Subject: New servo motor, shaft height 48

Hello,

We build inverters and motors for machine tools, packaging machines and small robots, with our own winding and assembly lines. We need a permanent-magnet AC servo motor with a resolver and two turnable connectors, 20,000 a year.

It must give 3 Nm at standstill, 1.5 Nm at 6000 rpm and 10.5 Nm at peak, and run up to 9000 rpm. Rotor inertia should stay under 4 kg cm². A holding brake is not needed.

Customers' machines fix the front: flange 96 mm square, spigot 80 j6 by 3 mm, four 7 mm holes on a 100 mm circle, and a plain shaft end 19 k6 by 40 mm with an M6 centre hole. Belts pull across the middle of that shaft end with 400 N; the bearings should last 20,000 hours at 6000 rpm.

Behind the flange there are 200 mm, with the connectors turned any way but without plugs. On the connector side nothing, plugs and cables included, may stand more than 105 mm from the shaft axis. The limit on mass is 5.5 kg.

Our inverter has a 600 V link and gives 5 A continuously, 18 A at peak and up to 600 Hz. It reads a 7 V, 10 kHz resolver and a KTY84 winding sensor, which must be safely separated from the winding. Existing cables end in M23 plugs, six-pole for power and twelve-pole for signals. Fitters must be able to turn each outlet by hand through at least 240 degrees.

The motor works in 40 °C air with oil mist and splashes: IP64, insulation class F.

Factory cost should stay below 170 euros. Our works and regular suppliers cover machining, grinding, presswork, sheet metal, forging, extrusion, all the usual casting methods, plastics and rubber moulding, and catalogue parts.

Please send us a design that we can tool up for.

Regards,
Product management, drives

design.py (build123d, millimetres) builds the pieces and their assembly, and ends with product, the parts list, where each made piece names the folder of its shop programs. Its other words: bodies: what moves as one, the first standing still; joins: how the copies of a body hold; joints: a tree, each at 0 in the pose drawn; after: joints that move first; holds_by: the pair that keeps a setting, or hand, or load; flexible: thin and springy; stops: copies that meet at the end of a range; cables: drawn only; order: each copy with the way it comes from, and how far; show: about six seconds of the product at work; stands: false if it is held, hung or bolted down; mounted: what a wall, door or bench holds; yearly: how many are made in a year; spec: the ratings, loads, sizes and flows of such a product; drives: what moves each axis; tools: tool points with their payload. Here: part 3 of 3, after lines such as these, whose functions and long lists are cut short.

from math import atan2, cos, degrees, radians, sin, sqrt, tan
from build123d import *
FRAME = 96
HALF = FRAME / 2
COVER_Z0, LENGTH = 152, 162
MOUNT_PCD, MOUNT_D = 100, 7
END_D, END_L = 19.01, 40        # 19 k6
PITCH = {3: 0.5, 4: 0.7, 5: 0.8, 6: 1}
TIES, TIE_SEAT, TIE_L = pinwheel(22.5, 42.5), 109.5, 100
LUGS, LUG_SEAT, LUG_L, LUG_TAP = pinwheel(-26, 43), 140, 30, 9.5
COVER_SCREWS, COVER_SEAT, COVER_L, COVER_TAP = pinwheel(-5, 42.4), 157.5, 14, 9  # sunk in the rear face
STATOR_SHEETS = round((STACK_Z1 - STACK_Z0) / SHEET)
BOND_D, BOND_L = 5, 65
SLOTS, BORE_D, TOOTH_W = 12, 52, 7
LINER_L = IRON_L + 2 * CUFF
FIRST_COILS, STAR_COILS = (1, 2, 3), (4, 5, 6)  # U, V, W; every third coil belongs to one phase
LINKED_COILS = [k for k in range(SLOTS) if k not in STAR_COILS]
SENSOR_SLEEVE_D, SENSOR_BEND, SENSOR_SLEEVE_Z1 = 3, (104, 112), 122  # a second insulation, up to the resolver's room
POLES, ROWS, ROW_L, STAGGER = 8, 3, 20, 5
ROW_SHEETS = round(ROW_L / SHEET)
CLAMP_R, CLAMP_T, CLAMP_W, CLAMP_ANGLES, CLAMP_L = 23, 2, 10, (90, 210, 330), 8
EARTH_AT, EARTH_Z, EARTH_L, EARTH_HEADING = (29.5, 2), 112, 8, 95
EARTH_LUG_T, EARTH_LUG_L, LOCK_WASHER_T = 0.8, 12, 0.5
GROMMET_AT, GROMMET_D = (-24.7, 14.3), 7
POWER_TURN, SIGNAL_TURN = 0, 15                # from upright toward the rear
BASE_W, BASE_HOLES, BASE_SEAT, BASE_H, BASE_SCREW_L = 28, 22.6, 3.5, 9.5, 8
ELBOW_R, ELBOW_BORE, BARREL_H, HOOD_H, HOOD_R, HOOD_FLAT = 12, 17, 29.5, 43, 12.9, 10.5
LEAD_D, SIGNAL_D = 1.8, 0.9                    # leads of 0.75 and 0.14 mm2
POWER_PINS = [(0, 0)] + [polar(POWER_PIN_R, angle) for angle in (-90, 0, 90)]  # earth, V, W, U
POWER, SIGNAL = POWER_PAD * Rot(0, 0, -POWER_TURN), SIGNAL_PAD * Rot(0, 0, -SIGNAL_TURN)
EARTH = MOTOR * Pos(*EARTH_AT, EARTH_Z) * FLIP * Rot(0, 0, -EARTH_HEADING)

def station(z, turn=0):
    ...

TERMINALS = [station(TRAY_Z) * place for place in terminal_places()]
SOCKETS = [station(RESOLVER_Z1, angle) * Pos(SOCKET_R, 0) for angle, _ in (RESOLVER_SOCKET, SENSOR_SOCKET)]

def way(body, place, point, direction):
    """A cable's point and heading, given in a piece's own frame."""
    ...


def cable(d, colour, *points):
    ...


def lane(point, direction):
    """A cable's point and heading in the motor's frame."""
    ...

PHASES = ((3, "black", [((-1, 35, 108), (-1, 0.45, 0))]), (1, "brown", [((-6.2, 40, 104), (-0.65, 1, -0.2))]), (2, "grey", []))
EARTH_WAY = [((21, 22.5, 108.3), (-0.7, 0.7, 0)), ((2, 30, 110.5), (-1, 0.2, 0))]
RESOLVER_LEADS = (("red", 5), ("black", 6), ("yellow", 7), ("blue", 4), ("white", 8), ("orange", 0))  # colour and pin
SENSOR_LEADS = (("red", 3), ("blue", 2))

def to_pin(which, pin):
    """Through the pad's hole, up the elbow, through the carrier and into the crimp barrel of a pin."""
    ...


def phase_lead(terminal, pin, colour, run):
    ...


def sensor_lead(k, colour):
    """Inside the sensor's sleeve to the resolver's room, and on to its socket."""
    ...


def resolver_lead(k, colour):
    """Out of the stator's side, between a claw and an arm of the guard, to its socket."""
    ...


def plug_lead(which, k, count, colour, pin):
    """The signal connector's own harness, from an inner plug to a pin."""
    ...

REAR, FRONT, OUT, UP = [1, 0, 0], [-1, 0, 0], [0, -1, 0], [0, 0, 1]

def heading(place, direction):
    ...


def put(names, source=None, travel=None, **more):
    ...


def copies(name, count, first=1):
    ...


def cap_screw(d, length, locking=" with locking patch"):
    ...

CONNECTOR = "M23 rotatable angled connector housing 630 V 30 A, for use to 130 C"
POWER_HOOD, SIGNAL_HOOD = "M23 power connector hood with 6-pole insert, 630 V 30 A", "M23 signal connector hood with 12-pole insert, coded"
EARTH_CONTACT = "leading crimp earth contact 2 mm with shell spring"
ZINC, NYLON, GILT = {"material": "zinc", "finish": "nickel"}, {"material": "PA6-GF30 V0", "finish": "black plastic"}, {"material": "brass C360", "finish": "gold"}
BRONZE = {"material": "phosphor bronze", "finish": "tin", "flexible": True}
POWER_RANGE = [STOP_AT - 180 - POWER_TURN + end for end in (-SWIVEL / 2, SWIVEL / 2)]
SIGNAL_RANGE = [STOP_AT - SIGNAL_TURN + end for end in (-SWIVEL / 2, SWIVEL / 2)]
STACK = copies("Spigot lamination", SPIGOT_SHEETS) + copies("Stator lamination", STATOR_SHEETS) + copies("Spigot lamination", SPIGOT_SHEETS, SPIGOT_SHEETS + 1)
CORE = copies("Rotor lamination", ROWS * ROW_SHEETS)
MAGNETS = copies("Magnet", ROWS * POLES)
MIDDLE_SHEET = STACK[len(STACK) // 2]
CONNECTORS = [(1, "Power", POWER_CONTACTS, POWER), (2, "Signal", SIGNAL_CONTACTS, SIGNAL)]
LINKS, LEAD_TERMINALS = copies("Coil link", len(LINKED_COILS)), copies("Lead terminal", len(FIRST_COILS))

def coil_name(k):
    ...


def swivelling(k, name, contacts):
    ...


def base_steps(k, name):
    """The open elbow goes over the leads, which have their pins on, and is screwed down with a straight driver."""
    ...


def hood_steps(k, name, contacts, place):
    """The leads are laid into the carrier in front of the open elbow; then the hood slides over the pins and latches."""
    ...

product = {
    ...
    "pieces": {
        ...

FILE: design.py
        "Resolver nut": {"bought": "ISO4032 M10x0.75 with locking patch"},
        "Tie screw": cap_screw(5, TIE_L),
        "Housing screw": cap_screw(4, LUG_L),
        "Cover screw": cap_screw(4, COVER_L),
        "Earth screw": cap_screw(4, EARTH_L, locking=""),
        "Lock washer": {"bought": "DIN137 M4"},
        "Clamp screw": cap_screw(3, CLAMP_L, locking=""),  # sealed with lacquer once the resolver is set
        "Base screw": {"bought": f"six-lobe cap screw ISO 14579 M3x{BASE_SCREW_L} with locking patch", "material": "bolt steel 23MnB4", "finish": "zinc steel",
                       "threads": [{"male": True, "d": 3, "pitch": PITCH[3], "from": [0, 0, 0], "to": [0, 0, -BASE_SCREW_L]}]},
        "Earth lug": {"bought": "crimp ring terminal M4", "material": "copper", "finish": "tin"},
        "Lead sleeve": {"bought": "braided glass sleeve 6 mm, silicone coated", "material": "silicone", "finish": "#d9d4c0 plastic"},
        "Grommet": {"bought": f"grommet {GROMMET_D} x {SENSOR_SLEEVE_D}", "material": "silicone", "finish": "black rubber"},
        "Housing O-ring": {"bought": "ORING 73x1.5", "material": "rubber FKM"},
        "Base O-ring": {"bought": "ORING 22x1.5", "material": "rubber FKM"},
        "Barrel O-ring": {"bought": "ORING 20x1.5", "material": "rubber FKM"},
        "Resolver socket": {"bought": "keyed wire-to-wire socket, 6 poles, 2 mm pitch", **NYLON},
        "Resolver plug": {"bought": "keyed wire-to-wire plug with latch, 6 poles, 2 mm pitch", **NYLON},
        "Sensor socket": {"bought": "keyed wire-to-wire socket, 2 poles, 2 mm pitch", **NYLON},
        "Sensor plug": {"bought": "keyed wire-to-wire plug with latch, 2 poles, 2 mm pitch", **NYLON},
        "Power hood": {"bought": POWER_HOOD, **ZINC},
        "Power insert": {"bought": POWER_HOOD, **NYLON, "finish": "#8e1c28 plastic"},
        "Signal hood": {"bought": SIGNAL_HOOD, **ZINC},
        "Signal insert": {"bought": SIGNAL_HOOD, **NYLON},
        "Power carrier": {"bought": "contact carrier for an M23 power insert", **NYLON, "finish": "#8e1c28 plastic"},
        "Signal carrier": {"bought": "contact carrier for an M23 signal insert", **NYLON},
        "Power pin": {"bought": "crimp pin contact 2 mm, 30 A", **GILT},
        "Signal pin": {"bought": "crimp pin contact 1 mm", **GILT},
        "Earth pin": {"bought": EARTH_CONTACT, **GILT},
        "Earth spring": {"bought": EARTH_CONTACT, **BRONZE},
        "Connector base": {"bought": CONNECTOR, **ZINC},
        "Connector elbow": {"bought": CONNECTOR, **ZINC},
        "Swivel contact": {"bought": CONNECTOR, **BRONZE},
        "Hood seal": {"bought": CONNECTOR, "material": "rubber FKM", "finish": "black rubber"},
        "Friction sleeve": {"bought": CONNECTOR, "material": "PA6-GF30", "finish": "white plastic", "flexible": True},
        "Swivel seal": {"bought": CONNECTOR, "material": "rubber FKM", "finish": "black rubber"},
    },
    "bodies": {
        "frame": ["Front shield-1"],
        "rotor": ["Shaft-1", *CORE, *copies("Index pin", 2), *MAGNETS, "Rotor band-1", *copies("Balance ring", 2), "Front bearing inner-1", "Rear bearing inner-1",
                  "Shaft ring-1", "Resolver rotor-1", "Resolver nut-1"],
        **{f"{name.lower()} connector": swivelling(k, name, contacts) for k, name, contacts, _ in CONNECTORS},
    },
    "joins": [
        # the sheets are bonded by their varnish, and the winding by its impregnating resin; core and balance rings are pressed onto a knurl
        *[[a, b, "glue"] for sheets in (STACK, CORE) for a, b in zip(sheets, sheets[1:])],
        # flange sealant closes both stack faces; the tie screws hold them, with 2.5 kN each
        ["Front shield-1", "Stator lamination-1", "glue"], ["Rear shield-1", f"Stator lamination-{STATOR_SHEETS}", "glue"],
        ["Bonding pin-1", MIDDLE_SHEET, "press"], ["Bonding pin-1", "Rear shield-1", "press"],
        ["End insulator-1", STACK[0], "glue"], ["End insulator-2", STACK[-1], "glue"],
        *[[name, MIDDLE_SHEET, "glue"] for name in copies("Slot liner", SLOTS)],
        *[[wedge, liner, "glue"] for wedge, liner in zip(copies("Slot wedge", SLOTS), copies("Slot liner", SLOTS))],
        *[[name, "End insulator-2", "linked"] for name in copies("Coil", SLOTS)],
        ["Connection ring-1", "End insulator-2", "glue"], ["Potting-1", "Connection ring-1", "glue"], ["Sensor sleeve-1", "Potting-1", "glue"],
        # all 24 wire ends are stripped and soldered in an eye
        *[[name, coil_name(k - step), "solder"] for name, k in zip(LINKS, LINKED_COILS) for step in (0, 3)],
        *[["Star bridge-1", coil_name(k), "solder"] for k in STAR_COILS],
        *[[name, coil_name(k), "solder"] for name, k in zip(LEAD_TERMINALS, FIRST_COILS)],
        *[[name, CORE[len(CORE) // 2], "press"] for name in copies("Index pin", 2)],
        *[[name, "Shaft-1", "press"] for name in [*CORE, *copies("Balance ring", 2), "Front bearing inner-1", "Rear bearing inner-1"]],
        *[[name, CORE[k // POLES * ROW_SHEETS + ROW_SHEETS // 2], "glue"] for k, name in enumerate(MAGNETS)],
        ["Rotor band-1", MAGNETS[POLES], "glue"],
        *[[f"{name} hood-1", f"Connector elbow-{k}", "snap"] for k, name, _, _ in CONNECTORS],
        ["Lead guard-1", "Resolver stator-1", "snap"],
        *[[f"{name} socket-1", other, "snap"] for name in ("Resolver", "Sensor") for other in ("Lead guard-1", f"{name} plug-1")],
        ["Rating label-1", "Stator lamination-40", "glue"], ["Barcode label-1", "Stator lamination-40", "glue"],
        ["Warning label-1", "Stator lamination-95", "glue"], ["Caution label-1", "Front shield-1", "glue"],
    ],
    "joints": [
        {"name": "shaft", "type": "hinge", "on": "frame", "moves": "rotor", "at": [0, 0, HALF], "axis": REAR},
        {"name": "power swivel", "type": "hinge", "on": "frame", "moves": "power connector", "at": list(POWER.position), "axis": [0, 1, 0],
         "range": POWER_RANGE, "holds_by": ["Friction sleeve-1", "Connector elbow-1"]},
        {"name": "signal swivel", "type": "hinge", "on": "frame", "moves": "signal connector", "at": list(SIGNAL.position), "axis": [0, 1, 0],
         "range": SIGNAL_RANGE, "after": {"power swivel": -120}, "holds_by": ["Friction sleeve-2", "Connector elbow-2"]},
    ],
    "stops": [{"joint": joint, "at": end, "between": [f"Connector elbow-{k}", f"Connector base-{k}"]}
              for k, joint, ends in ((1, "power swivel", POWER_RANGE), (2, "signal swivel", SIGNAL_RANGE)) for end in ends],
    "drives": [{"joint": "shaft", "by": ["Coil-1", "Magnet-1"], "rated": 3, "peak": 10.5, "speed": 36000, "brake": False}],
    "tools": [{"on": "Shaft-1", "at": [-END_L / 2, 0, HALF], "payload_kg": 5}],  # a pulley or coupling, estimated
    # Supply: an outside inverter with a 600 V link gives three phases, 4.4 A at stall and 15.5 A peak; it brakes and stops the motor.
    #   Power pins U, V, W -> leads of 0.75 mm2 -> terminals -> four coils and three links in series each -> star bridge.
    #   The middle pin leads by 1 mm. Its spring earths the hood, and its lead the rear shield; the bonding pin takes the earth on
    #   to the stack, the screws to the other castings and the connector bases, and the swivel contacts to the elbows.
    # Feedback: the inverter's resolver input gives 7 V, 10 kHz, 16 mA, and 2 mA for the sensor.
    #   Signal pins -> 6-pole inner plug -> excitation, sine and cosine pairs of the resolver; 2-pole inner plug -> temperature sensor.
    # Each lead to a pin has 10 mm of slack in its elbow, for the swivel and for laying it into the carrier; it is drawn taut
    "cables": [
        *[phase_lead(terminal, *phase) for terminal, phase in zip(TERMINALS, PHASES)],
        cable(LEAD_D, "green", way("frame", EARTH, (EARTH_LUG_L, 0, 1.8), (1, 0, 0)), *[lane(*at) for at in EARTH_WAY], *to_pin(0, POWER_PINS[0])),
        *[resolver_lead(k, colour) for k, (colour, _) in enumerate(RESOLVER_LEADS)],
        *[sensor_lead(k, colour) for k, (colour, _) in enumerate(SENSOR_LEADS)],
        *[plug_lead(which, k, len(leads), *lead) for which, leads in enumerate((RESOLVER_LEADS, SENSOR_LEADS)) for k, lead in enumerate(leads)],
    ],
    # the sheets of stator and rotor are listed one by one, but are bonded into packs and fitted as such
    "order": [
        put("Front shield-1"),
        put("Wave washer-1", REAR, 30),
        {"group": "stator", "steps": [
            put(STACK[0]), *[put(name, REAR, 2) for name in STACK[1:]],
            put("Bonding pin-1", REAR, BOND_L + 5),
            put(copies("Slot liner", SLOTS), REAR, LINER_L + 5),
            put("End insulator-1", FRONT, 5), put("End insulator-2", REAR, 5),
            put(copies("Coil", SLOTS), in_place="wound"),
            put(copies("Slot wedge", SLOTS), FRONT, LINER_L + 10),
            put("Connection ring-1", REAR, 8),
            put([*LINKS, "Star bridge-1", *LEAD_TERMINALS], REAR, 8),
            put(["Temperature sensor-1", "Sensor sleeve-1"], REAR, 25),
            # the ring is potted and the winding dipped; both resins cure in one bake
            put("Potting-1", in_place="poured")]},
        put("@stator", REAR, 12),
        {"group": "core", "steps": [put(CORE[0]), *[put(name, REAR, 2) for name in CORE[1:]], put(copies("Index pin", 2), REAR, 55)]},
        {"group": "rear shield", "steps": [
            put("Rear shield-1"), put(["Earth lug-1", "Grommet-1"], FRONT, 35), put("Lock washer-1", FRONT, 35), put("Earth screw-1", FRONT, 35),
            put("Housing O-ring-1", REAR, 10), put(["Rear bearing inner-1", "Rear bearing outer-1"], REAR, 25), put("Bore ring-1", REAR, 15)]},
        {"group": "rotor", "steps": [
            put("Shaft-1"), *[put(name, REAR, 125) for name in ("Balance ring-1", "@core", "Balance ring-2")],
            *[put(name, heading(station(0, k // POLES * STAGGER + k * 360 / POLES), (1, 0, 0)), 10) for k, name in enumerate(MAGNETS)],
            put("Rotor band-1", in_place="wound"),
            put(["Front bearing inner-1", "Front bearing outer-1"], FRONT, 65),
            # the rear bearing, already in its shield, is pressed on by its inner ring
            put("@rear shield", REAR, 65), put("Shaft ring-1", REAR, 35)]},
        # the rotor goes in held at both ends against the magnets' pull: by its rear shield, and by a guide rod in the shaft's M6 centre hole
        put("@rotor", REAR, 140),
        put(copies("Tie screw", 4), REAR, TIE_L + 20),
        # electrical zero: direct current from U to V locks the rotor; the resolver's rotor is turned near its zero and the nut tightened,
        # then its stator is trimmed until the sine winding is silent, and the claws are tightened
        put(["Resolver stator-1", "Resolver rotor-1"], REAR, 28),
        put("Resolver nut-1", REAR, 15),
        *[put(f"Resolver clamp-{k + 1}", heading(station(0, a), (1, 0, 0)), 25) for k, a in enumerate(CLAMP_ANGLES)],
        put(copies("Clamp screw", 3), REAR, 25),
        put("Lead guard-1", REAR, 15),
        *[put(f"{name} socket-1", heading(place, (1, 0, 0)), 10) for name, place in zip(("Resolver", "Sensor"), SOCKETS)],
        put("Resolver housing-1", REAR, 35),
        put(copies("Housing screw", 4), REAR, 45),
        *[step for k, name, _, _ in CONNECTORS for step in base_steps(k, name)],
        *[step for connector in CONNECTORS for step in hood_steps(*connector)],
        put(["Resolver plug-1", "Sensor plug-1"], REAR, 15),
        put("Cover gasket-1", REAR, 5),
        put("End cover-1", REAR, 8),
        put(copies("Cover screw", 4), REAR, 22),
        put(["Rating label-1", "Caution label-1"], OUT, 5),
        put(["Barcode label-1", "Warning label-1"], UP, 5),
    ],
    "show": [
        {"move": {"power swivel": -90}, "seconds": 0.8},
        {"move": {"signal swivel": 90 - SIGNAL_TURN}, "seconds": 0.7},
        {"move": {"shaft": 1440}, "seconds": 2, "steady": True},
        {"move": {"shaft": 0}, "seconds": 1.5},
        {"move": {"power swivel": 0, "signal swivel": 0}, "seconds": 1},
    ],
    "stands": False,
    "mounted": ["Front shield-1"],
    # IP64 holds with both plugs mated
    "spec": {
        "size": [END_L + LENGTH, FRAME + HOOD_H, None], "grams": 4900, "volts": 400, "watts": 940, "ip": 64,
        "mates": [["Front shield-1", f"PCD {MOUNT_PCD}"], ["Shaft-1", "M6"]],
        "loads": [{"on": "Shaft-1", "newtons": 400, "way": [0, 0, -1], "at": [-END_L / 2, 0, HALF]}, {"joint": "shaft", "newton_metres": 10.5}],
    },
}
